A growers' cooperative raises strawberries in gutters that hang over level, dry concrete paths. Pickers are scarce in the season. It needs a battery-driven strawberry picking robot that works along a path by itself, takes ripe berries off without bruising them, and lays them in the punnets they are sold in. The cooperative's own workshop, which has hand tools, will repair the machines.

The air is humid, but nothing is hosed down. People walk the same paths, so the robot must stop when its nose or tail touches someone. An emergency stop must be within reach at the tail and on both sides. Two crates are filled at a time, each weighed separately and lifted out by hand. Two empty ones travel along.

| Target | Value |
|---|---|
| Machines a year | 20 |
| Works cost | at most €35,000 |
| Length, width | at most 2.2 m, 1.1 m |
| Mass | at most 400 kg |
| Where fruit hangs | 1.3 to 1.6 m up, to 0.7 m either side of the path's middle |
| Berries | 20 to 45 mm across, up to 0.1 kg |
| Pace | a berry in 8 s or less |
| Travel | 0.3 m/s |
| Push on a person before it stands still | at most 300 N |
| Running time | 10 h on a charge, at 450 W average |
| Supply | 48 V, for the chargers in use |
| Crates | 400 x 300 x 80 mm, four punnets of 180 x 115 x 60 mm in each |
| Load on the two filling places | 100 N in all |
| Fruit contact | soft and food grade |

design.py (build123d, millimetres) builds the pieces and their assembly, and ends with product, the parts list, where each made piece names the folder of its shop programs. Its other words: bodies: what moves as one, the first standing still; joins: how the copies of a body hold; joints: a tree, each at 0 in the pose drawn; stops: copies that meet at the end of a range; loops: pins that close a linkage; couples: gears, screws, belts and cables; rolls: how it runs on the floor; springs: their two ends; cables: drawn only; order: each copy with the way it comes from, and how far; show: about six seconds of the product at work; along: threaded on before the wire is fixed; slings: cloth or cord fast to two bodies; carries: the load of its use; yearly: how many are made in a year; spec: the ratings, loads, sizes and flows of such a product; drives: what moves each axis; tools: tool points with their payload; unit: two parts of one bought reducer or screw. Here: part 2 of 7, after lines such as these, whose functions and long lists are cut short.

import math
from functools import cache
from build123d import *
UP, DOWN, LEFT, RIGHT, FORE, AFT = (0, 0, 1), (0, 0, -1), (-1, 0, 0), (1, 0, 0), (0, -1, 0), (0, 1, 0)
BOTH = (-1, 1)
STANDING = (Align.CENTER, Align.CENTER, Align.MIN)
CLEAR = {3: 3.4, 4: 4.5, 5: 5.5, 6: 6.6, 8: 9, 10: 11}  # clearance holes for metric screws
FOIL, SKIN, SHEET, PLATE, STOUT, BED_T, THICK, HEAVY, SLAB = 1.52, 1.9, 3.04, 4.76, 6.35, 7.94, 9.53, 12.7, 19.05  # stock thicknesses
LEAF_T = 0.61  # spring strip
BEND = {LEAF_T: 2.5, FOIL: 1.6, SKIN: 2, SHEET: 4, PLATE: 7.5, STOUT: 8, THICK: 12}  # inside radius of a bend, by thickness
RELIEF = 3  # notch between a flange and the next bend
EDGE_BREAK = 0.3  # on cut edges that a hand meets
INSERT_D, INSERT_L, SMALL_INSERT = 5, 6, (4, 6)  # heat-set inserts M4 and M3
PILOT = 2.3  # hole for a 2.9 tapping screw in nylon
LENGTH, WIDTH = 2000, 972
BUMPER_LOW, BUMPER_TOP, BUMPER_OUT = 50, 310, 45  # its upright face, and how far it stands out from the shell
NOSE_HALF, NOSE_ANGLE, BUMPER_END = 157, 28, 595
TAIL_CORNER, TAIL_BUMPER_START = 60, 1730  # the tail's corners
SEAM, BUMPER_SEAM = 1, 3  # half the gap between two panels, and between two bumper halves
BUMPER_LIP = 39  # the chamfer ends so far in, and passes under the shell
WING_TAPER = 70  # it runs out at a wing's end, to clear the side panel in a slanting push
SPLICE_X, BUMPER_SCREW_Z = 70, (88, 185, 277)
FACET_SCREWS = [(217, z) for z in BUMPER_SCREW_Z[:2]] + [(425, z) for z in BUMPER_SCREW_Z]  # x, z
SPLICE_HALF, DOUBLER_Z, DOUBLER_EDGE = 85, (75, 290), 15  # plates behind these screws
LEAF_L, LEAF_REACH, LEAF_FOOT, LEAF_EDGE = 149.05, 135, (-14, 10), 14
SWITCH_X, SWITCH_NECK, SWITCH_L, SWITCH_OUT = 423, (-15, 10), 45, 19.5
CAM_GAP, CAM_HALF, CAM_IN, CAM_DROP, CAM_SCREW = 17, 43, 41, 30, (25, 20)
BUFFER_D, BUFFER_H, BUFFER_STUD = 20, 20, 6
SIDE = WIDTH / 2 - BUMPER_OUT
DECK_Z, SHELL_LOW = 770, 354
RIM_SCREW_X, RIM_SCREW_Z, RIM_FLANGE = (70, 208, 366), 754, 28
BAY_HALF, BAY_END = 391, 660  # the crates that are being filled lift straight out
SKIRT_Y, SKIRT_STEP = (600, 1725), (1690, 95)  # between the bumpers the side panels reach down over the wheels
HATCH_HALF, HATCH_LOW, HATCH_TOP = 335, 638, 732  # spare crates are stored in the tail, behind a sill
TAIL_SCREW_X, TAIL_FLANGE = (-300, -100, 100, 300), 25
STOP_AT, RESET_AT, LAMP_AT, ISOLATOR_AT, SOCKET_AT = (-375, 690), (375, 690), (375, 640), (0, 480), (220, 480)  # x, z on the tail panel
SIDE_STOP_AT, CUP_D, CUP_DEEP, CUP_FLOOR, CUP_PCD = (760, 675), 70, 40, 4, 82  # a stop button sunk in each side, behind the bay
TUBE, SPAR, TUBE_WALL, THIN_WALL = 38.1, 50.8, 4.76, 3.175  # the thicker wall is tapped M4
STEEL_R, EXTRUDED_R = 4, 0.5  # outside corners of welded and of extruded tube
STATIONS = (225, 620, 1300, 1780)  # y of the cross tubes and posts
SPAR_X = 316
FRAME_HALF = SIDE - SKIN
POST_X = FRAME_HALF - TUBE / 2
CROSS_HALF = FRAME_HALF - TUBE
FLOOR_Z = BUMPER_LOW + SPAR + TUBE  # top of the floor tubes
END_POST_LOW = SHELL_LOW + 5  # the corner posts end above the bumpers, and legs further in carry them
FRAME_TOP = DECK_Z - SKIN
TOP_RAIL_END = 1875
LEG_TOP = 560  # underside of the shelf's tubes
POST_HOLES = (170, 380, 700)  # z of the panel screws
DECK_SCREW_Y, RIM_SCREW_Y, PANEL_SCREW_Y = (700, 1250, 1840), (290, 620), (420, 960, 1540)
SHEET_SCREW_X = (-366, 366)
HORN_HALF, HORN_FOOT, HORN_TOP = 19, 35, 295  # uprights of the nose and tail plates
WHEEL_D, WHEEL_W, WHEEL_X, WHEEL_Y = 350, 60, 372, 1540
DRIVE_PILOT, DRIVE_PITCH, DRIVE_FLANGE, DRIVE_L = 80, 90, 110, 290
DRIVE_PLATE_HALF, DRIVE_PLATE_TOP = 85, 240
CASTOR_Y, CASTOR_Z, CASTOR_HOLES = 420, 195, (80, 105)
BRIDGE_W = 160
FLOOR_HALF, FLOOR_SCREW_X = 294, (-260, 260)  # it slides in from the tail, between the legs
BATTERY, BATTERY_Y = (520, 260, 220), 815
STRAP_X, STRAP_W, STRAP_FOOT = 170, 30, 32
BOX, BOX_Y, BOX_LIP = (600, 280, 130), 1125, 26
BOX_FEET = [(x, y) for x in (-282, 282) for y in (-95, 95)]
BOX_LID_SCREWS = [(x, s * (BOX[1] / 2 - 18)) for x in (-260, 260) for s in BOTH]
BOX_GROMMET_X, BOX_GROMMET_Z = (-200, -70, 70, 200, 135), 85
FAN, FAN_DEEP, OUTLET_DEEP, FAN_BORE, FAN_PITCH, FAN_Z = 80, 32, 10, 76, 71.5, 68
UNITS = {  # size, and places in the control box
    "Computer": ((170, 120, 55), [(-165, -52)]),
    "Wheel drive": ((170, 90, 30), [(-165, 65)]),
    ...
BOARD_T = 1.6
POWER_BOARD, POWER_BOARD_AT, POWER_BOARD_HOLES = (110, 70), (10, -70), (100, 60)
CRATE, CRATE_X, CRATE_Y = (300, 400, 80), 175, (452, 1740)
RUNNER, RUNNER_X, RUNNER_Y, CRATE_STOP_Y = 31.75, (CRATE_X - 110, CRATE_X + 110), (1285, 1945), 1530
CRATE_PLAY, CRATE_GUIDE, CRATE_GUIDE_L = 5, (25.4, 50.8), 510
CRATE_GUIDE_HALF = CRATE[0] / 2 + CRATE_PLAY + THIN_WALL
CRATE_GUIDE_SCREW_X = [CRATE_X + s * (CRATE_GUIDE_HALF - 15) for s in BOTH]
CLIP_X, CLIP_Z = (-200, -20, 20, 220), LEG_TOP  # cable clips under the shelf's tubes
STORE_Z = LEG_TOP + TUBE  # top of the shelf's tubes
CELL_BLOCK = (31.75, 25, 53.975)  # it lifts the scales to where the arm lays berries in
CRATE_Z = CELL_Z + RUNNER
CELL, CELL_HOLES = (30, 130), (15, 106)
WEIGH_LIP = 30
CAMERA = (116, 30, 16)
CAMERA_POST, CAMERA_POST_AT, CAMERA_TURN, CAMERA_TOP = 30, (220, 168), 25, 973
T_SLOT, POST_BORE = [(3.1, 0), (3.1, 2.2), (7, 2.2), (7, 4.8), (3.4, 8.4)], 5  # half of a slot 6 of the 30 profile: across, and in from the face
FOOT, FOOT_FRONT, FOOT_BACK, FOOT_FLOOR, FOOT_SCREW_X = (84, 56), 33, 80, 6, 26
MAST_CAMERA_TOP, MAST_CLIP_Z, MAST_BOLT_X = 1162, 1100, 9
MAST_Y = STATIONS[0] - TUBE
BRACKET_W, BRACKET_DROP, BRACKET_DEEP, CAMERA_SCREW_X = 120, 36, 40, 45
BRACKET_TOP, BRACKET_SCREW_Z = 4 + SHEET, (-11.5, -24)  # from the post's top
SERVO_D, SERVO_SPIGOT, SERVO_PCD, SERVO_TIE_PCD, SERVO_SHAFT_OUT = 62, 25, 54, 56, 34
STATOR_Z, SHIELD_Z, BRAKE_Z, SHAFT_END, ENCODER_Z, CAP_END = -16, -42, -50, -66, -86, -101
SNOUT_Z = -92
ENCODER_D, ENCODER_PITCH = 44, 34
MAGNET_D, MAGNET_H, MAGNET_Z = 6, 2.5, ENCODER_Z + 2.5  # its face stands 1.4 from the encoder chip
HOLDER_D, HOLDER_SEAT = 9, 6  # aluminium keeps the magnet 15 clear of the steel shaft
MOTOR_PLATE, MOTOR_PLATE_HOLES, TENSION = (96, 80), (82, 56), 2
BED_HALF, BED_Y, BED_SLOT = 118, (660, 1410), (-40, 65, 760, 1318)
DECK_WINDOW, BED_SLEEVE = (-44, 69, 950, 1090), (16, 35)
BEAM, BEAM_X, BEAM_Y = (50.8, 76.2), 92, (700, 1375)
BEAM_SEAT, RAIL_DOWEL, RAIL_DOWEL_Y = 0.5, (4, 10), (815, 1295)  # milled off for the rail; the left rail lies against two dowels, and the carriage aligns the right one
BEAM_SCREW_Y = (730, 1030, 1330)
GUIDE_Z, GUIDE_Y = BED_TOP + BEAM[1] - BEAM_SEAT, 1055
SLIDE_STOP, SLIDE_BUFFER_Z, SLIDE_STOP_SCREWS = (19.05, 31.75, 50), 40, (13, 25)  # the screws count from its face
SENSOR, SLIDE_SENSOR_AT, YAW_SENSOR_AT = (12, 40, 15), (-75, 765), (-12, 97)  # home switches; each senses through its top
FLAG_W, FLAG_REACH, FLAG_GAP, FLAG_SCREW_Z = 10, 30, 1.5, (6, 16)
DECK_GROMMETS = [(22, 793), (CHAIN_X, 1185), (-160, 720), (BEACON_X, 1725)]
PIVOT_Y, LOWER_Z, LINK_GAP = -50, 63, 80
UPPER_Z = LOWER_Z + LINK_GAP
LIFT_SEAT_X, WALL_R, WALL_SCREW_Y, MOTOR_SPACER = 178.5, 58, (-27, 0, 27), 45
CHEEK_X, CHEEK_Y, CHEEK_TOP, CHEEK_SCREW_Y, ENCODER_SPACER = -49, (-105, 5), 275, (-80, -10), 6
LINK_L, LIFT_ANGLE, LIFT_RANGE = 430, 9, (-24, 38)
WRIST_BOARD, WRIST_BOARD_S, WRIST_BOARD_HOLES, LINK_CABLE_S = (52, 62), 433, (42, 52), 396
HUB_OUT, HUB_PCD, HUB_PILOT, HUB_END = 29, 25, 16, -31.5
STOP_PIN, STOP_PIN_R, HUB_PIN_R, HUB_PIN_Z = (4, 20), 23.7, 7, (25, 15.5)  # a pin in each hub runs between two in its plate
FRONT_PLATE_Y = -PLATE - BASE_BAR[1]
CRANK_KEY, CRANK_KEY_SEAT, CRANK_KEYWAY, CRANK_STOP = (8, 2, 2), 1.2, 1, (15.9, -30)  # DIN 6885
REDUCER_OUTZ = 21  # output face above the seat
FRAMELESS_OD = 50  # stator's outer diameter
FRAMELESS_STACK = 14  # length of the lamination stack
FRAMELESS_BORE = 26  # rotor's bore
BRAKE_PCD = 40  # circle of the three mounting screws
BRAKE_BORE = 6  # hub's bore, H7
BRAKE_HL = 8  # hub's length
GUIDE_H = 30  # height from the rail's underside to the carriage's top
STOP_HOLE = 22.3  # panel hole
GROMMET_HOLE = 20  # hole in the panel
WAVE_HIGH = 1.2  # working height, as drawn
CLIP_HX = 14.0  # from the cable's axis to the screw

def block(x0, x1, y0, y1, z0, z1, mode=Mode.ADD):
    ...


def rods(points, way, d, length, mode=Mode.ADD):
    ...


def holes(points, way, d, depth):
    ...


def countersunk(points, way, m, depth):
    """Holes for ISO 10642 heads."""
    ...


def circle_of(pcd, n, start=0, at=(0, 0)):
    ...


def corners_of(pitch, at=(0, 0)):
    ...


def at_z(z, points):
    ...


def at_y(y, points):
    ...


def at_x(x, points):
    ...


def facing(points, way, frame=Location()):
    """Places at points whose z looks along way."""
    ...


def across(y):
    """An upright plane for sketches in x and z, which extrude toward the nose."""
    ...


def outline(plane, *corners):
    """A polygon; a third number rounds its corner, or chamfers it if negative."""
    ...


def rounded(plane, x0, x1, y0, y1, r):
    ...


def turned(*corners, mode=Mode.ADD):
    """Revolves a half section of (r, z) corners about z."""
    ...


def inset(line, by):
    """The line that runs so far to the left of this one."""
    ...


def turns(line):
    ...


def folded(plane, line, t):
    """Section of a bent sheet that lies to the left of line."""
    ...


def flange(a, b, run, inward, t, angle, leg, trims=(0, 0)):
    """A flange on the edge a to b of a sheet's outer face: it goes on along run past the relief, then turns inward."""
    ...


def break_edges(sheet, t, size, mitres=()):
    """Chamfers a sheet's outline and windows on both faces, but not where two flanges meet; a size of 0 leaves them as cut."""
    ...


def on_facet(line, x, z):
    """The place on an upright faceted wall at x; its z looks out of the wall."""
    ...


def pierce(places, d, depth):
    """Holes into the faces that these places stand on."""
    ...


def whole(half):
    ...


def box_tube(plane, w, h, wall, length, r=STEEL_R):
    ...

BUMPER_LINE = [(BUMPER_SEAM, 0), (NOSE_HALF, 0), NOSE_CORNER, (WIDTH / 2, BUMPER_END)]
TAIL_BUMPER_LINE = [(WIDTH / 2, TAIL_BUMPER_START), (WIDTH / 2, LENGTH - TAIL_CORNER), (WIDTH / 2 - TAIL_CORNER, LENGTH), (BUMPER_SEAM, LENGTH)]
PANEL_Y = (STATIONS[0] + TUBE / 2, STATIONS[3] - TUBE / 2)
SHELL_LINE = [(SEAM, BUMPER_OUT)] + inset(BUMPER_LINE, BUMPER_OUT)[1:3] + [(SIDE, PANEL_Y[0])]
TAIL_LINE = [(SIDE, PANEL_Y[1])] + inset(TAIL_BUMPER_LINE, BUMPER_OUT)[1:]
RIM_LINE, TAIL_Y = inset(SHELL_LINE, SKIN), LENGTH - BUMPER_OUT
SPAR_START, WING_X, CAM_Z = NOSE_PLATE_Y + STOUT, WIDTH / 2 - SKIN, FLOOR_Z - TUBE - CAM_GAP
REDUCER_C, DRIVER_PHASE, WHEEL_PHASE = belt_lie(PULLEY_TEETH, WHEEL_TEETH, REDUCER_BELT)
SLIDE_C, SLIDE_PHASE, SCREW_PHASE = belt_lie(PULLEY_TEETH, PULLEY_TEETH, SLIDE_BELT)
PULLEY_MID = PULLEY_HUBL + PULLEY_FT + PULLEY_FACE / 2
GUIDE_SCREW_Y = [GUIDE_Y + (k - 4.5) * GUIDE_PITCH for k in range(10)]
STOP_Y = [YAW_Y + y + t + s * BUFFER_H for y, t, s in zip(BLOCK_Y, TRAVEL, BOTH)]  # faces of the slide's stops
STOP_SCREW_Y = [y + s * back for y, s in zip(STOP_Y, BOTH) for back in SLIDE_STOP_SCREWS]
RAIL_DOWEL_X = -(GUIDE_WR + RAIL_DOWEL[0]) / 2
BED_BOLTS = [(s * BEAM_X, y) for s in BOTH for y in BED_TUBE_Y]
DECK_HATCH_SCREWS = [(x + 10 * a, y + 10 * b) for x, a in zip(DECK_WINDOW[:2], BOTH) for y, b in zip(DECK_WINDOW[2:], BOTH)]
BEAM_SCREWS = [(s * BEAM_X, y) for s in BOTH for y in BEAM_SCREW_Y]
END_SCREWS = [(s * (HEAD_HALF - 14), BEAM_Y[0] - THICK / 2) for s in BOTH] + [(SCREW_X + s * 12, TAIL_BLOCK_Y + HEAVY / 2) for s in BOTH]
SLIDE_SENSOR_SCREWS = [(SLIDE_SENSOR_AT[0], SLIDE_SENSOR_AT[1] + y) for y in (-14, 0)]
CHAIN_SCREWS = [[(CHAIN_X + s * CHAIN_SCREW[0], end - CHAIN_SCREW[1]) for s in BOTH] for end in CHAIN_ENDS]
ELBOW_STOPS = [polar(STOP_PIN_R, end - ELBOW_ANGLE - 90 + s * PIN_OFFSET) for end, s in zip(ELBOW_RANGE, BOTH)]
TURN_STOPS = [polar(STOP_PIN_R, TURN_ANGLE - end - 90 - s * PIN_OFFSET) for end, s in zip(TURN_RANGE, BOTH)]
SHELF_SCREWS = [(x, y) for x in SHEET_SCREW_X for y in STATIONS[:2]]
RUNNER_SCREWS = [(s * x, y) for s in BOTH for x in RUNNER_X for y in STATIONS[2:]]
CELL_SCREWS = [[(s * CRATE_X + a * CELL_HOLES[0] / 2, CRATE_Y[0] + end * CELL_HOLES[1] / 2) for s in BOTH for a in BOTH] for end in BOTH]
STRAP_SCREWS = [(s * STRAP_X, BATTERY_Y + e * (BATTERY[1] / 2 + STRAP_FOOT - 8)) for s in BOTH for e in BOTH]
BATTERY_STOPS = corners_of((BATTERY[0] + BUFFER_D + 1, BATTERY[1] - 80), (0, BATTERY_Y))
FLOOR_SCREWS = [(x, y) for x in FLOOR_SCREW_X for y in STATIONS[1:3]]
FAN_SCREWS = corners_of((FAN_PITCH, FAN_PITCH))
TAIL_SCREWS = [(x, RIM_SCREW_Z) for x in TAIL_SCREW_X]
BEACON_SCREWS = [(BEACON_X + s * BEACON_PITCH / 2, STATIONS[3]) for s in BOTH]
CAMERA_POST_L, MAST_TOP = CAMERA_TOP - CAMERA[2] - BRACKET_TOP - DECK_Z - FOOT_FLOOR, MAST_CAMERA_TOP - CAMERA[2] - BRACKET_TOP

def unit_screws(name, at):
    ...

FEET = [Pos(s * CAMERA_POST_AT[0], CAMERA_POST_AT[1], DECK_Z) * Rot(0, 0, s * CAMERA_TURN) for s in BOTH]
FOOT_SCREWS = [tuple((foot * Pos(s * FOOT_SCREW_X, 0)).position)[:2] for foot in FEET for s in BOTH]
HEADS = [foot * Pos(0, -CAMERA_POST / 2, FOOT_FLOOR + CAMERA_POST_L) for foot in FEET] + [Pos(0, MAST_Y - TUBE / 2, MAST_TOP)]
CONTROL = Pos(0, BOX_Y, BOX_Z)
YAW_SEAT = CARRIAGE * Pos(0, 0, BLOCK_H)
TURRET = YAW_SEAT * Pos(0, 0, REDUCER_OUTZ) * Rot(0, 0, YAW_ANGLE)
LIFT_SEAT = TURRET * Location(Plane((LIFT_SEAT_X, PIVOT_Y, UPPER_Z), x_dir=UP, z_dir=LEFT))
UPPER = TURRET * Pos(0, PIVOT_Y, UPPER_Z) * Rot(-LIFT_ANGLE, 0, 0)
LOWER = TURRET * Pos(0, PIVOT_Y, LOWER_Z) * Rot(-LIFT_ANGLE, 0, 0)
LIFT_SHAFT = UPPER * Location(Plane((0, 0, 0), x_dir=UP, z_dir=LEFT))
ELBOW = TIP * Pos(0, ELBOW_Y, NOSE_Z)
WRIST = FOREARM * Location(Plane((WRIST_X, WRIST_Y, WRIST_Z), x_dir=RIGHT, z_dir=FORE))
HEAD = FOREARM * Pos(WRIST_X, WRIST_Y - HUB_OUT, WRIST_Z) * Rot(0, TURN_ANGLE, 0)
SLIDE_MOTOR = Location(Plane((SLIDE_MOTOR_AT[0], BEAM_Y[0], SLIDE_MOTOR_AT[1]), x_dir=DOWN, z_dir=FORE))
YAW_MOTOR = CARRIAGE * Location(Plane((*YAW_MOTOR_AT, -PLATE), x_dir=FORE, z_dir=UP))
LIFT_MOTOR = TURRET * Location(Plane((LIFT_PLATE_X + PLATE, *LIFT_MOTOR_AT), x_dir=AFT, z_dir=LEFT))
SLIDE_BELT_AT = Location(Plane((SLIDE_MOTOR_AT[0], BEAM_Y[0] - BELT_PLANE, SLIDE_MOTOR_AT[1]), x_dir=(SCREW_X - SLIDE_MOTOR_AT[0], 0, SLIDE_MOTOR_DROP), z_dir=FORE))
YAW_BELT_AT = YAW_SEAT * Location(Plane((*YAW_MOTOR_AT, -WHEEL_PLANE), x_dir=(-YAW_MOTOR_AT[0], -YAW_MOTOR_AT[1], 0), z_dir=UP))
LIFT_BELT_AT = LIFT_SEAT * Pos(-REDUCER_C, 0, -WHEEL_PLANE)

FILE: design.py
SERVOS, WRIST_DRIVES = [SLIDE_MOTOR, YAW_MOTOR, LIFT_MOTOR], [ELBOW, WRIST]
STATORS, BRAKES = [m * Pos(0, 0, STATOR_Z) * Rot(0, 180, 0) for m in SERVOS], [m * Pos(0, 0, BRAKE_Z) * Rot(0, 180, 0) for m in SERVOS]
ENCODERS = [m * Pos(0, 0, ENCODER_Z - BOARD_T) for m in SERVOS] + [TURRET * Location(Plane((CHEEK_X - SHEET - ENCODER_SPACER - BOARD_T, PIVOT_Y, UPPER_Z), x_dir=UP, z_dir=RIGHT))]
PULLEYS = [p * Pos(0, 0, -PULLEY_MID) for p in (SLIDE_BELT_AT * Rot(0, 0, SLIDE_PHASE), YAW_BELT_AT * Rot(0, 0, DRIVER_PHASE), LIFT_BELT_AT * Rot(0, 0, DRIVER_PHASE), SLIDE_BELT_AT * Pos(SLIDE_C, 0, 0) * Rot(0, 0, SCREW_PHASE))]
REDUCER_SEATS, OUTPUTS = [YAW_SEAT, LIFT_SEAT], [TURRET * Pos(0, 0, -REDUCER_OUTZ), LIFT_SHAFT * Pos(0, 0, -LIFT_SEAT_X)]
LINK_PINS = [p * Rot(0, 90, 0) for p in (LOWER, UPPER * Pos(0, -LINK_L, 0), LOWER * Pos(0, -LINK_L, 0))]
STOP_PINS = [p for d, z in zip(WRIST_DRIVES, HUB_PIN_Z) for p in facing([(0, -HUB_PIN_R, z)], FORE, d)] + facing(at_z(HUB_OUT - 1 - STOP_PIN[1], ELBOW_STOPS), UP, ELBOW)
STOP_PINS += facing(at_z(0, TURN_STOPS), UP, WRIST) + facing(at_y(FRONT_PLATE_Y - PLATE, [CRANK_STOP]), AFT, HEAD)
MOTOR_PLATES = [YAW_MOTOR * Rot(0, 0, 90), LIFT_MOTOR]
CRATES = [Pos(s * CRATE_X, y, z) for y, z in zip(CRATE_Y, (CRATE_Z, STORE_Z + RUNNER)) for s in BOTH]
ENDS = [Location(), Pos(0, LENGTH, 0) * Rot(0, 0, 180)]  # nose and tail
LEAF_Z = sum(BUMPER_SCREW_Z[1:]) / 2
LEAVES = [end * Location(Plane((s * SPLICE_X, SKIN + SHEET, LEAF_Z), x_dir=(s, 0, 0), z_dir=(0, 0, s))) for end in ENDS for s in BOTH]
LEAVES += [Location(Plane((s * WING_X, y + LEAF_REACH, LEAF_Z), x_dir=FORE, z_dir=(0, 0, -s))) for y in STATIONS[::3] for s in BOTH]
LEAF_HOLES = [z - LEAF_Z for z in BUMPER_SCREW_Z[1:]]
CAMS = [Pos(s * WING_X, y, CAM_Z) * Rot(0, 0, 90 - 90 * s) for y in STATIONS[::3] for s in BOTH]
FACET_PLATES = [on_facet(BUMPER_LINE, s * FACET_SCREWS[0][0], 0) for s in BOTH]
WING_SCREWS = [[(y + LEAF_REACH, z) for z in BUMPER_SCREW_Z[1:]] + [(y + s * CAM_SCREW[0], CAM_Z - CAM_SCREW[1]) for s in BOTH] for y in STATIONS[::3]]
# Each bumper screw's place, and the thickness that it clamps
BUMPER_PADS = [(end * p, SKIN + SHEET + LEAF_T * (z > BUMPER_SCREW_Z[0])) for end in ENDS for z in BUMPER_SCREW_Z for p in facing([(s * SPLICE_X, 0, z) for s in BOTH], FORE)]
BUMPER_PADS += [(on_facet(BUMPER_LINE, s * x, z), SKIN + SHEET) for s in BOTH for x, z in FACET_SCREWS]
BUMPER_PADS += [(p, SKIN + t) for rows, t in ((slice(2), LEAF_T), (slice(2, 4), SHEET)) for s in BOTH for wing in WING_SCREWS for p in facing(at_x(s * WIDTH / 2, wing[rows]), (s, 0, 0))]
BUMPER_ROWS = [(1, 6), (7, 12), (13, 17), (18, 22), (23, 26), (27, 30), (31, 34), (35, 38)]  # first and last screw of each face
BUMPER_SWITCHES = facing([(s * SWITCH_X, y, FLOOR_Z - TUBE) for y in STATIONS[::3] for s in BOTH], DOWN)
RIM_SCREWS = [on_facet(SHELL_LINE, s * x, RIM_SCREW_Z) for s in BOTH for x in RIM_SCREW_X]
TAIL_STOP, ISOLATOR, SOCKET, RESET, LAMP = facing(at_y(TAIL_Y, [STOP_AT, ISOLATOR_AT, SOCKET_AT, RESET_AT, LAMP_AT]), AFT)
CUPS = [Location(Plane((s * FRAME_HALF, *SIDE_STOP_AT), x_dir=AFT, z_dir=(s, 0, 0))) for s in BOTH]
STOP_BUTTONS = [TAIL_STOP] + [cup * Pos(0, 0, -CUP_DEEP) for cup in CUPS]
BOX_GROMMETS = [p for s in BOTH for p in facing([(x, s * BOX[1] / 2, BOX_GROMMET_Z) for x in BOX_GROMMET_X], (0, s, 0), CONTROL)]
FANS = [CONTROL * Location(Plane((s * (BOX[0] / 2 + 2 + SKIN), 0, FAN_Z), x_dir=AFT, z_dir=(s, 0, 0))) for s in BOTH]
SLIDE_STOPS = [Pos(s * BEAM_X, y, GUIDE_Z) * Rot(0, 0, 90 + 90 * e) for y, e in zip(STOP_Y, BOTH) for s in BOTH]
POST_NUTS = [head * Location(Plane((0, T_SLOT[1][1], z), x_dir=(0, 0, -s), z_dir=FORE)) for head in HEADS[:2] for z, s in zip(BRACKET_SCREW_Z, BOTH)]
POST_NUTS += [foot * Location(Plane((0, CAMERA_POST / 2 - T_SLOT[1][1], FOOT_BACK - 15), x_dir=DOWN, z_dir=AFT)) for foot in FEET]
FLIP = Rot(180, 0, 0)
CLIPS = [Pos(x, y, CLIP_Z) * FLIP for x, y in [(x, STATIONS[3]) for x in CLIP_X] + [(CLIP_X[1], STATIONS[2])]]
PULLEY_WHEELS = [belt * Pos(REDUCER_C, 0, 0) * Rot(0, 0, WHEEL_PHASE) for belt in (YAW_BELT_AT, LIFT_BELT_AT)]


# Frame


@cache
def make_spar():
    with BuildPart() as spar:
        box_tube(across(LENGTH - 2 * SPAR_START), SPAR, SPAR, THIN_WALL, LENGTH - 2 * SPAR_START)
    return spar.part


@cache
def make_floor_tube():
    with BuildPart() as tube:
        box_tube(Plane.YZ.offset(-FRAME_HALF), TUBE, TUBE, TUBE_WALL, 2 * FRAME_HALF)
        holes([(x, 0, TUBE / 2) for x in FLOOR_SCREW_X], DOWN, 4, TUBE_WALL)
    return tube.part


@cache
def make_end_tube():
    """A bumper switch is screwed down through each end."""
    with BuildPart() as tube:
        box_tube(Plane.YZ.offset(-FRAME_HALF), TUBE, TUBE, TUBE_WALL, 2 * FRAME_HALF)
        holes([(s * SWITCH_X, 0, TUBE / 2) for s in BOTH], DOWN, 20, TUBE_WALL)
        holes([(s * SWITCH_X, 0, -TUBE / 2) for s in BOTH], UP, 12, TUBE_WALL)  # M12 x 1
    return tube.part


def upright(low, top, rows, d):
    with BuildPart() as tube:
        box_tube(Plane.XY, TUBE, TUBE, TUBE_WALL, top - low)
        holes([(TUBE / 2, 0, z - low) for z in rows], LEFT, d, TUBE_WALL)
    return tube.part


@cache
def make_post():
    return upright(FLOOR_Z, FRAME_TOP - TUBE, POST_HOLES, 4)


@cache
def make_end_post():
    return upright(END_POST_LOW, FRAME_TOP - TUBE, POST_HOLES[1:], 4)


@cache
def make_leg():
    return upright(FLOOR_Z, LEG_TOP, BUMPER_SCREW_Z[1:], 6)


@cache
def make_top_rail():
    start = STATIONS[0] - TUBE / 2
    with BuildPart() as rail:
        box_tube(across(TOP_RAIL_END), TUBE, TUBE, TUBE_WALL, TOP_RAIL_END - start)
        holes([(0, y, TUBE / 2) for y in RIM_SCREW_Y + DECK_SCREW_Y], DOWN, 4, TUBE_WALL)
        for s in BOTH:  # either side may look out
            holes([(s * TUBE / 2, y, 0) for y in PANEL_SCREW_Y], (-s, 0, 0), 4, TUBE_WALL)
    return rail.part


def cross_tube(*rows):
    """Each row of holes is (mouths, way, diameter, depth)."""
    with BuildPart() as tube:
        box_tube(Plane.YZ.offset(-CROSS_HALF), TUBE, TUBE, TUBE_WALL, 2 * CROSS_HALF)
        for row in rows:
            holes(*row)
    return tube.part


@cache
def make_shelf_tube():
    above = [(s * x, 0, TUBE / 2) for s in BOTH for x in (*RUNNER_X, *CRATE_GUIDE_SCREW_X, SHEET_SCREW_X[1])]
    return cross_tube((above, DOWN, 4, TUBE_WALL), ([(x + CLIP_HX, 0, -TUBE / 2) for x in CLIP_X], UP, 4, TUBE_WALL))


@cache
def make_mast_tube():
    return cross_tube(([(s * MAST_BOLT_X, -TUBE / 2, 0) for s in BOTH], AFT, CLEAR[6], TUBE))


@cache
def make_bed_tube():
    """Sleeves come up through the lower wall, so that the bolts don't crush it."""
    return cross_tube(([(s * BEAM_X, 0, TUBE / 2) for s in BOTH], DOWN, CLEAR[8], TUBE_WALL), ([(s * BEAM_X, 0, -TUBE / 2) for s in BOTH], UP, BED_SLEEVE[0] + 0.5, TUBE_WALL))


@cache
def make_tail_tube():
    return cross_tube(([(x, 0, TUBE / 2) for x, _ in BEACON_SCREWS], DOWN, 4, TUBE_WALL))


@cache
def make_castor_bridge():
    y0, y1 = (y - CASTOR_Y for y in STATIONS[:2])
    low = FLOOR_Z - CASTOR_Z
    with BuildPart() as bridge:
        extrude(folded(Plane.YZ, [(y1 + THICK / 2, low), (y1 + THICK / 2, THICK), (y0 - THICK / 2, THICK), (y0 - THICK / 2, low)], THICK), BRIDGE_W / 2, both=True)
        holes(at_z(0, corners_of(CASTOR_HOLES)), UP, CLEAR[10], THICK)
    return bridge.part


@cache
def make_drive_plate():
    low, top, r = BUMPER_LOW - WHEEL_D / 2, DRIVE_PLATE_TOP - WHEEL_D / 2, DRIVE_PILOT / 2 + 0.2
    half = DRIVE_PLATE_HALF
    with BuildPart() as plate:
        extrude(outline(Plane.XY, (-half, low, 5), (half, low, 5), (half, top, 15), (r - 8, top), (r - 8, 0), (8 - r, 0), (8 - r, top), (-half, top, 15)), THICK)
        holes([(0, 0, 0)], UP, 2 * r, THICK)  # the gear motor's pilot
        holes(at_z(0, corners_of((DRIVE_PITCH, DRIVE_PITCH))), UP, CLEAR[8], THICK)
    return plate.part


@cache
def make_nose_plate(edge_break=EDGE_BREAK):
    """A bar across the spars' ends, with two horns for the bumper's leaves. The tail plate is its twin."""
    end, bar, x = SPAR_X + SPAR / 2, BUMPER_LOW + SPAR, SPLICE_X + LEAF_REACH
    root = LEAF_Z + LEAF_HOLES[0] - LEAF_EDGE - 5
    horn = [(x - HORN_HALF - HORN_FOOT, bar, 10), (x - HORN_HALF, root), (x - HORN_HALF, HORN_TOP, 5), (x + HORN_HALF, HORN_TOP, 5), (x + HORN_HALF, root), (x + HORN_HALF + HORN_FOOT, bar, 10), (end, bar, 4), (end, BUMPER_LOW, 4)]
    with BuildPart() as plate:
        extrude(outline(Plane.XZ, *[(-c[0], *c[1:]) for c in horn[::-1]], *horn), -STOUT)
        holes([(s * x, 0, z) for s in BOTH for z in BUMPER_SCREW_Z[1:]], AFT, 6, STOUT)
        break_edges(plate, STOUT, edge_break)
    return plate.part


@cache
def make_tail_plate(edge_break=EDGE_BREAK):
    with BuildPart() as plate:
        add(make_nose_plate(edge_break))
    return plate.part


# Covers


def bumper(line, screws, wing, edge_break):
    """An upright wall along line, with a chamfer folded in on top."""
    outer = BEND[SKIN] + SKIN
    setback = outer * math.tan(math.radians(22.5))
    top, leg = BUMPER_TOP - setback - RELIEF, BUMPER_LIP * math.sqrt(2) - setback
    halves = [0, *[math.tan(math.radians(a / 2)) for a in turns(line)], 0]
    with BuildPart() as wall:
        extrude(folded(Plane.XY.offset(BUMPER_LOW), line, SKIN), top - BUMPER_LOW)
        for k in range(len(line) - 1):
            a, b = Vector(*line[k], top), Vector(*line[k + 1], top)
            way = (b - a).normalized()
            gaps = [outer * h + 0.5 * (h > 0) for h in halves[k : k + 2]]
            trims = [WING_TAPER if line[j][1] in (BUMPER_END, TAIL_BUMPER_START) else (BUMPER_LIP - 2) * halves[j] for j in (k, k + 1)]  # mitred at the corners
            flange(a + way * gaps[0], b - way * gaps[1], UP, (-way.Y, way.X, 0), SKIN, 45, leg, trims)
        pierce([on_facet(line, x, z) for x, z in [(SPLICE_X, z) for z in BUMPER_SCREW_Z] + screws], CLEAR[6], SKIN)
        holes(at_x(WIDTH / 2, wing), LEFT, CLEAR[6], SKIN)
        mitres = [Edge.make_line((*a, top), (*b, BUMPER_TOP + BUMPER_LIP)) for a, b in zip(line, inset(line, BUMPER_LIP))]
        break_edges(wall, SKIN, edge_break, mitres[1:-1])
    return wall.part


def mirrored(part):
    with BuildPart() as other:
        add(mirror(part, Plane.YZ, mode=Mode.PRIVATE))
    return other.part


@cache
def make_right_bumper(edge_break=EDGE_BREAK):
    return bumper(BUMPER_LINE, FACET_SCREWS, WING_SCREWS[0], edge_break)


@cache
def make_left_bumper(edge_break=EDGE_BREAK):
    return mirrored(make_right_bumper(edge_break))


@cache
def make_right_tail_bumper(edge_break=EDGE_BREAK):
    return bumper(TAIL_BUMPER_LINE, [], WING_SCREWS[1], edge_break)


@cache
def make_left_tail_bumper(edge_break=EDGE_BREAK):
    return mirrored(make_right_tail_bumper(edge_break))


@cache
def make_bumper_splice():
    """Joins a bumper's two halves."""
    with BuildPart() as splice:
        extrude(rounded(Plane.XZ, -SPLICE_HALF, SPLICE_HALF, *DOUBLER_Z, 5), -SHEET)
        holes([(s * SPLICE_X, 0, z) for s in BOTH for z in BUMPER_SCREW_Z], AFT, CLEAR[6], SHEET)
    return splice.part


@cache
def make_facet_plate():
    """Stiffens a slanting face of the nose bumper; x runs outward along it from its first screws."""
    spots = [((x - FACET_SCREWS[0][0]) / math.cos(math.radians(NOSE_ANGLE)), z) for x, z in FACET_SCREWS]
    with BuildPart() as plate:
        extrude(rounded(Plane.XZ, -DOUBLER_EDGE, spots[-1][0] + DOUBLER_EDGE, *DOUBLER_Z, 5), SHEET / 2, both=True)
        holes(at_y(-SHEET / 2, spots), AFT, CLEAR[6], SHEET)
    return plate.part


@cache
def make_bumper_mount():
    """A leaf whose two legs each give one way, and which is stiff upright; the bumper's screws are at the origin."""
    (heel, toe), half = LEAF_FOOT, LEAF_HOLES[1] + LEAF_EDGE
    with BuildPart() as leaf:
        extrude(folded(Plane.XY, [(LEAF_REACH + toe, LEAF_L), (heel, LEAF_L), (heel, 0), (toe, 0)], LEAF_T), half, both=True)
        holes([(0, 0, z) for z in LEAF_HOLES], AFT, CLEAR[6], LEAF_T)
        holes([(LEAF_REACH, LEAF_L, z) for z in LEAF_HOLES], FORE, CLEAR[6], LEAF_T)
    return leaf.part


@cache
def make_bumper_cam():
    """Its flat keeps the plunger pressed through the whole stroke."""
    cone = SWITCH_X - WING_X
    with BuildPart() as cam:
        extrude(folded(Plane.XZ, [(0, -CAM_DROP), (0, 0), (cone - CAM_IN, 0)], SHEET), CAM_HALF, both=True)
        countersunk([(cone, 0, 0)], DOWN, 5, SHEET)
        holes([(0, s * CAM_SCREW[0], -CAM_SCREW[1]) for s in BOTH], LEFT, CLEAR[6], SHEET)
    return cam.part


@cache
def make_right_shell(edge_break=EDGE_BREAK):
    with BuildPart() as shell:
        extrude(folded(Plane.XY.offset(SHELL_LOW), SHELL_LINE, SKIN), DECK_Z - SHELL_LOW)
        pierce([on_facet(SHELL_LINE, x, RIM_SCREW_Z) for x in RIM_SCREW_X], CLEAR[4], SKIN)
        holes([(SIDE, STATIONS[0], z) for z in POST_HOLES[1:]], LEFT, CLEAR[4], SKIN)
        break_edges(shell, SKIN, edge_break)
    return shell.part


@cache
def make_left_shell(edge_break=EDGE_BREAK):
    return mirrored(make_right_shell(edge_break))


@cache
def make_side_panel():
    """Its corners are cut away where the bumpers move in."""
    front, back, (start, end), (step, ledge) = PANEL_Y[0] + 2 * SEAM, PANEL_Y[1] - 2 * SEAM, SKIRT_Y, SKIRT_STEP
    edge = [(front, DECK_Z), (front, SHELL_LOW), (start, SHELL_LOW), (start, BUMPER_LOW), (step, BUMPER_LOW), (step, ledge), (end, ledge), (end, SHELL_LOW), (back, SHELL_LOW), (back, DECK_Z)]
    with BuildPart() as panel:
        extrude(outline(Plane.YZ, *[(*p, 2) for p in edge]), SKIN)
        holes([(0, y, z) for y in STATIONS[1:3] for z in POST_HOLES] + [(0, y, FRAME_TOP - TUBE / 2) for y in PANEL_SCREW_Y], RIGHT, CLEAR[4], SKIN)
        holes([(0, *SIDE_STOP_AT)], RIGHT, CUP_D, SKIN)
        holes(at_x(0, circle_of(CUP_PCD, 4, 45, SIDE_STOP_AT)), RIGHT, CLEAR[3], SKIN)
    return panel.part


@cache
def make_stop_cup():
    """Its rim, at z = 0, lies against the inside of a side panel."""
    r, low = CUP_D / 2, -CUP_DEEP - CUP_FLOOR
    with BuildPart() as cup:
        turned((r, 0), (CUP_PCD / 2 + 4, 0), (CUP_PCD / 2 + 4, -8), (r + 2.5, -8), (r + 2.5, low, 4), (STOP_HOLE / 2, low), (STOP_HOLE / 2, -CUP_DEEP), (r, -CUP_DEEP, 3))
        holes(at_z(0, circle_of(CUP_PCD, 4, 45)), DOWN, PILOT, 8)
    return cup.part


@cache
def make_tail_panel(edge_break=EDGE_BREAK):
    """A flange stiffens its foot, and the deck's flange its top."""
    half, outer = TAIL_LINE[:3], BEND[SKIN] + SKIN
    low, x = SHELL_LOW + outer + RELIEF, half[2][0] - outer
    with BuildPart() as panel:
        extrude(folded(Plane.XY.offset(low), half + [(-x, y) for x, y in half[::-1]], SKIN), DECK_Z - low)
        flange((-x, TAIL_Y, low), (x, TAIL_Y, low), DOWN, FORE, SKIN, 90, TAIL_FLANGE - outer)
        extrude(rounded(across(TAIL_Y), -HATCH_HALF, HATCH_HALF, HATCH_LOW, HATCH_TOP, 4), SKIN, mode=Mode.SUBTRACT)
        holes(at_y(TAIL_Y, [STOP_AT, ISOLATOR_AT, SOCKET_AT, RESET_AT, LAMP_AT]), FORE, STOP_HOLE, SKIN)
        holes(at_y(TAIL_Y, TAIL_SCREWS), FORE, CLEAR[4], SKIN)
        for s in BOTH:
            holes([(s * SIDE, STATIONS[3], z) for z in POST_HOLES[1:]], (-s, 0, 0), CLEAR[4], SKIN)
        break_edges(panel, SKIN, edge_break)
    return panel.part


@cache
def make_rim():
    edge = inset(RIM_LINE, BEND[SKIN] + SKIN + RELIEF)
    corner = (FRAME_HALF - 0.2, on_facet([edge[1], tuple(2 * Vector(edge[2]) - Vector(edge[1]))[:2]], FRAME_HALF - 0.2, 0).position.Y)
    half = [edge[1], corner, (corner[0], BAY_END - SEAM), (BAY_HALF, BAY_END - SEAM), (BAY_HALF, PANEL_Y[0])]
    with BuildPart() as rim:
        extrude(outline(Plane.XY.offset(FRAME_TOP), *[(-x, y) for x, y in half[::-1]], *half), SKIN)
        stops = whole([edge[1], tuple(on_facet(edge, CROSS_HALF - 6, 0).position)[:2]])
        for a, b in zip(stops, stops[1:]):
            a, b = Vector(*a, DECK_Z), Vector(*b, DECK_Z)
            way = (b - a).normalized()
            flange(a + way, b - way, (way.Y, -way.X, 0), DOWN, SKIN, 90, RIM_FLANGE - BEND[SKIN] - SKIN)
        pierce([on_facet(SHELL_LINE, s * x, RIM_SCREW_Z) * Pos(0, 0, -SKIN) for s in BOTH for x in RIM_SCREW_X], 5.4, SKIN)  # clinch nuts M4
        holes(at_z(DECK_Z, [(s * POST_X, y) for s in BOTH for y in RIM_SCREW_Y]), DOWN, CLEAR[4], SKIN)
        holes(at_z(DECK_Z, FOOT_SCREWS), DOWN, CLEAR[4], SKIN)
        block(-TUBE / 2 - 0.5, TUBE / 2 + 0.5, MAST_Y - TUBE / 2 - 0.5, MAST_Y + TUBE / 2 + 0.5, FRAME_TOP, DECK_Z, Mode.SUBTRACT)
    return rim.part


@cache
def make_deck():
    tail, outer = inset(TAIL_LINE, SKIN + 0.6), BEND[SKIN] + SKIN
    end = TAIL_Y - SKIN - outer - RELIEF
    corner = tail[2][0] + tail[2][1] - end
    with BuildPart() as deck:
        extrude(outline(Plane.XY, *whole([(tail[0][0], BAY_END), tail[1], (corner, end)])), SKIN)
        flange((outer - tail[2][0], end, SKIN), (tail[2][0] - outer, end, SKIN), AFT, DOWN, SKIN, 90, RIM_FLANGE - outer)
        holes([(x, TAIL_Y - SKIN, z - FRAME_TOP) for x, z in TAIL_SCREWS], FORE, 5.4, SKIN)  # clinch nuts M4
        holes(at_z(0, [(s * POST_X, y) for s in BOTH for y in DECK_SCREW_Y] + DECK_HATCH_SCREWS), UP, CLEAR[4], SKIN)
        extrude(rounded(Plane.XY, *DECK_WINDOW, 10), SKIN, mode=Mode.SUBTRACT)
        holes(at_z(0, BED_BOLTS), UP, CLEAR[8], SKIN)
        holes(at_z(0, BEACON_SCREWS), UP, CLEAR[4], SKIN)
        holes(at_z(0, CHAIN_SCREWS[0]), UP, 5.4, SKIN)  # clinch nuts M4
        holes(at_z(0, DECK_GROMMETS), UP, GROMMET_HOLE, SKIN)
    return deck.part


@cache
def make_deck_hatch():
    """The yaw motor comes out from below through the window that it shuts, and its belt too, once the trunk cable is unplugged."""
    x0, x1, y0, y1 = DECK_WINDOW
    with BuildPart() as hatch:
        extrude(rounded(Plane.XY, x0 - 20, x1 + 20, y0 - 20, y1 + 20, 8), SKIN)
        holes(at_z(0, DECK_HATCH_SCREWS), UP, CLEAR[4], SKIN)
    return hatch.part


# Battery bay, control box and crate shelf


@cache
def make_floor():
    with BuildPart() as floor:
        extrude(rounded(Plane.XY, -FLOOR_HALF, FLOOR_HALF, STATIONS[1] + 8, STATIONS[2] + TUBE / 2, 5), STOUT)
        for s in BOTH:  # ears on the front tube, beside the castor bridge
            block(s * (BRIDGE_W / 2 + 20), s * (FLOOR_HALF - 10), STATIONS[1] - TUBE / 2, STATIONS[1] + 8, 0, STOUT)
        holes(at_z(0, FLOOR_SCREWS), UP, CLEAR[4], STOUT)
        holes(at_z(0, STRAP_SCREWS + BATTERY_STOPS + [(x, BOX_Y + y) for x, y in BOX_FEET]), UP, 6, STOUT)
    return floor.part


@cache
def make_battery_strap():
    y, top = BATTERY[1] / 2 + 0.5, BATTERY[2]
    line = [(-y - STRAP_FOOT, 0), (-y, 0), (-y, top), (y, top), (y, 0), (y + STRAP_FOOT, 0)]
    with BuildPart() as strap:
        extrude(folded(Plane.YZ, line, SKIN), STRAP_W / 2, both=True)
        holes([(0, y - BATTERY_Y, 0) for _, y in STRAP_SCREWS[:2]], UP, CLEAR[6], SKIN)
    return strap.part


@cache
def make_control_box():
    x, y, top = BOX[0] / 2, BOX[1] / 2, BOX[2]
    with BuildPart() as box:
        extrude(folded(Plane.YZ, [(BOX_LIP - y, top), (-y, top), (-y, 0), (y, 0), (y, top), (y - BOX_LIP, top)], PLATE), x, both=True)
        holes(at_z(0, BOX_FEET), UP, CLEAR[6], PLATE)
        holes(at_z(0, [p for name, (_, places) in UNITS.items() for at in places for p in unit_screws(name, at)]), UP, 4, PLATE)
        holes(at_z(0, corners_of(POWER_BOARD_HOLES, POWER_BOARD_AT)), UP, 3, PLATE)
        holes(at_z(top, BOX_LID_SCREWS), DOWN, 4, PLATE)
        for s in BOTH:
            holes([(gx, s * y, BOX_GROMMET_Z) for gx in BOX_GROMMET_X], (0, -s, 0), GROMMET_HOLE, PLATE)
    return box.part


@cache
def make_control_lid():
    x, top = BOX[0] / 2 + 2 + SKIN, BOX[2] + SKIN
    with BuildPart() as lid:
        extrude(folded(Plane.XZ, [(x, 0), (x, top), (-x, top), (-x, 0)], SKIN), BOX[1] / 2, both=True)
        holes(at_z(top, BOX_LID_SCREWS), DOWN, CLEAR[4], SKIN)
        holes([(-x, 0, FAN_Z)], RIGHT, FAN_BORE, 2 * x)  # air goes in at the computer's end, and out at the other
        holes([(-x, y, FAN_Z + z) for y, z in FAN_SCREWS], RIGHT, CLEAR[4], 2 * x)
    return lid.part


@cache
def make_shelf():
    with BuildPart() as shelf:
        extrude(rounded(Plane.XY, 15 - CROSS_HALF, CROSS_HALF - 15, STATIONS[0] - TUBE / 2, STATIONS[1] + TUBE / 2, 5), PLATE)
        holes(at_z(0, SHELF_SCREWS), UP, CLEAR[4], PLATE)
        holes(at_z(0, CELL_SCREWS[0]), UP, CLEAR[6], PLATE)
        holes([(0, CRATE_Y[0], 0)], UP, GROMMET_HOLE, PLATE)
    return shelf.part

@cache
def make_runner():
    mouths = [(0, y) for _, y in RUNNER_SCREWS[:2]]
    with BuildPart() as runner:
        box_tube(Plane((0, RUNNER_Y[1], RUNNER / 2), x_dir=RIGHT, z_dir=FORE), RUNNER, RUNNER, SKIN, RUNNER_Y[1] - RUNNER_Y[0])
        holes(at_z(0, mouths), UP, CLEAR[4], SKIN)
        holes(at_z(RUNNER, mouths), DOWN, 10, SKIN)  # for the key
        holes([(0, CRATE_STOP_Y, RUNNER)], DOWN, CLEAR[8], SKIN)  # a screw's head keeps the crate within reach of the hatch
        holes([(0, CRATE_STOP_Y, 0)], UP, 21, SKIN)  # for its nut and socket
    return runner.part


@cache
def make_crate_guide():
    (foot, high), t = CRATE_GUIDE, THIN_WALL
    with BuildPart() as guide:
        extrude(outline(Plane.XZ, (0, 0), (foot, 0), (foot, t), (t, t), (t, high), (0, high)), CRATE_GUIDE_L / 2, both=True)
        holes([(CRATE_GUIDE_SCREW_X[0] - CRATE_X + CRATE_GUIDE_HALF, s * (STATIONS[3] - STATIONS[2]) / 2, t) for s in BOTH], DOWN, CLEAR[4], t)
    return guide.part


@cache
def make_cell_block():
    x, y, top = CELL_BLOCK[0] / 2, CELL_BLOCK[1] / 2, CELL_BLOCK[2]
    with BuildPart() as spacer:
        block(-x, x, -y, y, 0, top)
        holes([(s * CELL_HOLES[0] / 2, 0, top) for s in BOTH], DOWN, CLEAR[6], top)
    return spacer.part


@cache
def make_weigh_plate(edge_break=EDGE_BREAK):
    """Lips hold the crate on all four sides."""
    half, end = CRATE[0] / 2 + BEND[PLATE] + PLATE, CRATE[1] / 2 - RELIEF
    with BuildPart() as plate:
        extrude(folded(across(end), [(-half, WEIGH_LIP), (-half, 0), (half, 0), (half, WEIGH_LIP)], PLATE), 2 * end)
        for s in BOTH:
            flange((10 - CRATE[0] / 2, s * end, 0), (CRATE[0] / 2 - 10, s * end, 0), (0, s, 0), UP, PLATE, 90, WEIGH_LIP - BEND[PLATE] - PLATE)
        countersunk([(s * CELL_HOLES[0] / 2, CELL_HOLES[1] / 2, PLATE) for s in BOTH], DOWN, 6, PLATE)
        break_edges(plate, PLATE, edge_break)
    return plate.part


# Camera posts


@cache
def make_mast():
    low = FRAME_TOP - TUBE
    with BuildPart() as mast:
        box_tube(Plane.XY, TUBE, TUBE, TUBE_WALL, MAST_TOP - low, EXTRUDED_R)
        holes([(s * MAST_BOLT_X, -TUBE / 2, TUBE / 2) for s in BOTH], AFT, CLEAR[6], TUBE)
        holes([(0, -TUBE / 2, MAST_TOP - low + z) for z in BRACKET_SCREW_Z], AFT, 4, TUBE_WALL)
        holes([(s * MAST_BOLT_X, -TUBE / 2, MAST_CLIP_Z - low) for s in BOTH], AFT, 3, TUBE_WALL)
    return mast.part


@cache
def make_mast_clip():
    with BuildPart() as clip:
        extrude(rounded(Plane.XZ, -15, 15, -9, 9, 3), 10)
        block(-2.5, 2.5, -5, 0, -9, 9, Mode.SUBTRACT)  # the camera's cable
        holes([(s * MAST_BOLT_X, 0, 0) for s in BOTH], FORE, CLEAR[3], 10)
    return clip.part


def post_section():
    """Corners of the slotted aluminium profile."""
    half = CAMERA_POST / 2
    side = [(half - 1, half), *[(x, half - deep) for x, deep in T_SLOT]]
    side += [(-x, y) for x, y in side[::-1]]
    return [(x * c - y * s, x * s + y * c) for c, s in ((1, 0), (0, 1), (-1, 0), (0, -1)) for x, y in side]


@cache
def make_camera_post():
    with BuildPart() as post:
        extrude(outline(Plane.XY, *post_section()), CAMERA_POST_L)
        holes([(0, 0, 0)], UP, POST_BORE, CAMERA_POST_L)
    return post.part


@cache
def make_camera_foot():
    half, deep, seat = FOOT[0] / 2, FOOT[1] / 2, CAMERA_POST / 2
    with BuildPart() as foot:
        extrude(outline(Plane.XZ, (-half, 0), (half, 0), (half - 12, FOOT_BACK, 4), (12 - half, FOOT_BACK, 4)), deep, both=True)
        extrude(outline(Plane.YZ, (-deep, FOOT_FRONT), (-4, FOOT_FRONT, 3), (8, FOOT_BACK), (-deep, FOOT_BACK)), half, both=True, mode=Mode.SUBTRACT)
        block(-seat - 0.3, seat + 0.3, -seat - 0.5, seat, FOOT_FLOOR, FOOT_BACK, Mode.SUBTRACT)
        holes([(0, deep, FOOT_BACK - 15)], FORE, CLEAR[4], deep)
        holes([(s * FOOT_SCREW_X, 0, 0) for s in BOTH], UP, INSERT_D, INSERT_L + 4)
    return foot.part


@cache
def make_camera_bracket():
    with BuildPart() as bracket:
        extrude(folded(Plane.YZ, [(BRACKET_DEEP, BRACKET_TOP), (-SHEET, BRACKET_TOP), (-SHEET, BRACKET_TOP - BRACKET_DROP)], SHEET), BRACKET_W / 2, both=True)
        holes([(0, 0, z) for z in BRACKET_SCREW_Z], FORE, CLEAR[4], SHEET)
        holes([(s * CAMERA_SCREW_X, 0, sum(BRACKET_SCREW_Z) / 2) for s in BOTH], FORE, CLEAR[4], SHEET)  # for cable ties
        holes([(s * CAMERA_SCREW_X, CAMERA[1] / 2 + 2, BRACKET_TOP) for s in BOTH], DOWN, CLEAR[3], SHEET)
    return bracket.part


# Servo motor: the face is at z = 0, and the shaft points up


@cache
def make_motor_housing():
    r, bore = SERVO_D / 2, FRAMELESS_OD / 2 + 0.025
    with BuildPart() as housing:
        turned((10, 2.5), (SERVO_SPIGOT / 2 - 0.02, 2.5, -0.5), (SERVO_SPIGOT / 2 - 0.02, 0), (r, 0, -0.5), (r, SHIELD_Z, -0.3), (bore, SHIELD_Z, -0.4), (bore, STATOR_Z), (24.2, STATOR_Z), (24.2, -10), (13, -10, -0.5), (13, -2), (10, -2))
        holes(at_z(0, circle_of(SERVO_PCD, 4, 45)), DOWN, 4, 12)
        holes(at_z(SHIELD_Z, circle_of(SERVO_TIE_PCD, 6)), UP, 3, 10)  # three for the shield, three for the cap
    return housing.part


@cache
def make_motor_shield():
    r, spigot = SERVO_D / 2, FRAMELESS_OD / 2
    with BuildPart() as shield:
        turned((11, SHIELD_Z + 3, -0.4), (spigot, SHIELD_Z + 3, -0.5), (spigot, SHIELD_Z), (r, SHIELD_Z, -0.3), (r, BRAKE_Z, -0.3), (8, BRAKE_Z), (8, SHIELD_Z - 4 - WAVE_HIGH), (11, SHIELD_Z - 4 - WAVE_HIGH))
        holes(at_z(BRAKE_Z, circle_of(SERVO_TIE_PCD, 6)), UP, CLEAR[3], 8)
        holes(at_z(BRAKE_Z, circle_of(BRAKE_PCD, 3, 90)), UP, 3, 11)
        holes([(21, 0, BRAKE_Z)], UP, 5, 11)  # the stator's leads
    return shield.part


@cache
def make_motor_shaft():
    rotor = FRAMELESS_BORE / 2 - 0.015
    top, low = STATOR_Z + 2, STATOR_Z - FRAMELESS_STACK - 2
    with BuildPart() as shaft:
        turned((0, SERVO_SHAFT_OUT), (4.99, SERVO_SHAFT_OUT, -0.5), (4.99, 0), (5.004, -1), (5.004, -10), (7, -10), (7, top + 2), (14, top + 2, -0.3), (14, top), (rotor, top), (rotor, low, -0.5), (6, low), (6, SHIELD_Z + 3), (4.003, SHIELD_Z + 3), (4.003, SHIELD_Z - 5, -0.3), (2.995, SHIELD_Z - 5), (2.995, SHAFT_END, -0.3), (0, SHAFT_END))
        with BuildSketch(Plane((0, 3, BRAKE_Z - BRAKE_HL / 2), x_dir=UP, z_dir=FORE)):  # key seat, DIN 6885
            SlotOverall(8, 2)
        extrude(amount=1.2, mode=Mode.SUBTRACT)
    return shaft.part


@cache
def make_magnet_holder():
    top = SHAFT_END + HOLDER_SEAT
    with BuildPart() as holder:
        turned((0, top), (HOLDER_D / 2, top, -0.5), (HOLDER_D / 2, MAGNET_Z, -0.3), (0, MAGNET_Z))
        holes([(0, 0, top)], DOWN, BRAKE_BORE + 0.1, HOLDER_SEAT)
        holes([(0, 0, MAGNET_Z)], UP, MAGNET_D + 0.1, MAGNET_H)
    return holder.part


@cache
def make_motor_cap():
    r, floor = SERVO_D / 2, CAP_END + 2.5
    with BuildPart() as cap:
        turned((0, CAP_END), (r, CAP_END, -0.3), (r, BRAKE_Z), (r - 2, BRAKE_Z), (r - 2, floor), (0, floor))
        with Locations((0, 0, floor)), PolarLocations(SERVO_TIE_PCD / 2 - 0.6, 3, 60):
            Box(5, 7, BRAKE_Z - floor, align=STANDING)
        rods([(0, s * ENCODER_PITCH / 2, floor) for s in BOTH], UP, 6.5, ENCODER_Z - BOARD_T - floor)
        rods([(r - 1.5, 0, SNOUT_Z)], RIGHT, 11, 7)  # grips the cable
        holes([(r - 3, 0, SNOUT_Z)], RIGHT, 6.2, 10)
        holes(at_z(CAP_END, circle_of(SERVO_TIE_PCD, 3, 60)), UP, CLEAR[3], BRAKE_Z - CAP_END)
        with Locations((0, 0, BRAKE_Z)), PolarLocations(SERVO_TIE_PCD / 2, 3):  # room for the heads of the shield's screws
            Box(8, 6, 7, mode=Mode.SUBTRACT)
        holes([(0, s * ENCODER_PITCH / 2, ENCODER_Z - BOARD_T) for s in BOTH], DOWN, PILOT, 10)
    return cap.part


@cache
def make_encoder_board():
    with BuildPart() as board:
        Cylinder(ENCODER_D / 2, BOARD_T, align=STANDING)
        holes([(0, s * ENCODER_PITCH / 2, 0) for s in BOTH], UP, 3.2, BOARD_T)
    return board.part


def circuit_board(size, pitch):
    with BuildPart() as board:
        with BuildSketch():
            RectangleRounded(*size, 2)
        extrude(amount=BOARD_T)
        holes(at_z(0, corners_of(pitch)), UP, 3.2, BOARD_T)
    return board.part


@cache
def make_wrist_board():
    return circuit_board(WRIST_BOARD, WRIST_BOARD_HOLES)


@cache
def make_power_board():
    return circuit_board(POWER_BOARD, POWER_BOARD_HOLES)


def motor_slots(at, angle):
    """In the sketch at hand: slots along which a servo motor slides to tighten its belt; a straight key passes the pulley and the belt."""
    with Locations(at):
        SlotCenterToCenter(TENSION, SERVO_SPIGOT + 0.3, rotation=angle, mode=Mode.SUBTRACT)
    with Locations(*circle_of(SERVO_PCD, 4, 45, at)):
        SlotCenterToCenter(TENSION, CLEAR[4], rotation=angle, mode=Mode.SUBTRACT)


@cache
def make_motor_plate():
    """It slides under its four outer screws, which are reached from the motor's side, to tighten the belt."""
    with BuildPart() as plate:
        with BuildSketch():
            RectangleRounded(*MOTOR_PLATE, 6)
            with Locations(*corners_of(MOTOR_PLATE_HOLES)):
                SlotCenterToCenter(TENSION, CLEAR[5], rotation=90, mode=Mode.SUBTRACT)
        extrude(amount=PLATE)
        holes([(0, 0, 0)], UP, SERVO_SPIGOT + 0.3, PLATE)
        holes(at_z(0, circle_of(SERVO_PCD, 4, 45)), UP, CLEAR[4], PLATE)
    return plate.part


# Slide


@cache
def make_slide_bed():
    with BuildPart() as bed:
        extrude(rounded(Plane.XY, -BED_HALF, BED_HALF, *BED_Y, 6), BED_T)
        extrude(rounded(Plane.XY, *BED_SLOT, 10), BED_T, mode=Mode.SUBTRACT)  # the yaw motor travels in it
        holes(at_z(0, BED_BOLTS), UP, CLEAR[8], BED_T)
        holes(at_z(0, DECK_HATCH_SCREWS), UP, 4, BED_T)
        countersunk(at_z(0, BEAM_SCREWS), UP, 6, BED_T)
        countersunk(at_z(0, END_SCREWS), UP, 5, BED_T)
    return bed.part


@cache
def make_beam():
    top = BEAM[1] - BEAM_SEAT
    with BuildPart() as beam:
        box_tube(Plane((0, BEAM_Y[1], BEAM[1] / 2), x_dir=RIGHT, z_dir=FORE), *BEAM, STOUT, BEAM_Y[1] - BEAM_Y[0], EXTRUDED_R)
        split(bisect_by=Plane.XY.offset(top), keep=Keep.BOTTOM)  # the rail's seat
        holes([(0, y, 0) for y in BEAM_SCREW_Y], UP, 6, STOUT)
        holes([(0, y, top) for y in GUIDE_SCREW_Y], DOWN, 5, STOUT)
        holes([(0, y, top) for y in STOP_SCREW_Y], DOWN, 6, STOUT)
        holes([(RAIL_DOWEL_X, y, top) for y in RAIL_DOWEL_Y], DOWN, RAIL_DOWEL[0] - 0.02, STOUT)
        holes([(x + BEAM_X, y, top) for x, y in SLIDE_SENSOR_SCREWS], DOWN, 3, STOUT)
    return beam.part


@cache
def make_slide_stop():
    """Its buffer, on the face at y = 0, meets the carriage block end on, with 21 mm of rail to spare."""
    wide, long, high = SLIDE_STOP
    with BuildPart() as stop:
        block(-wide / 2, wide / 2, -long, 0, 0, high)
        holes([(0, -back, high) for back in SLIDE_STOP_SCREWS], DOWN, CLEAR[6], high)
        holes([(0, 0, SLIDE_BUFFER_Z)], FORE, 6, BUFFER_STUD + 1.6)
    return stop.part


@cache
def make_slide_flag():
    """On the carriage block's front; it covers the home switch for the last 12 mm of travel."""
    low = SENSOR[2] + FLAG_GAP - GUIDE_H
    with BuildPart() as flag:
        extrude(folded(Plane.YZ, [(-FLAG_REACH, low), (0, low), (0, FLAG_SCREW_Z[1] + 6)], SKIN), FLAG_W / 2, both=True)
        holes([(0, 0, z) for z in FLAG_SCREW_Z], FORE, CLEAR[3], SKIN)
    return flag.part
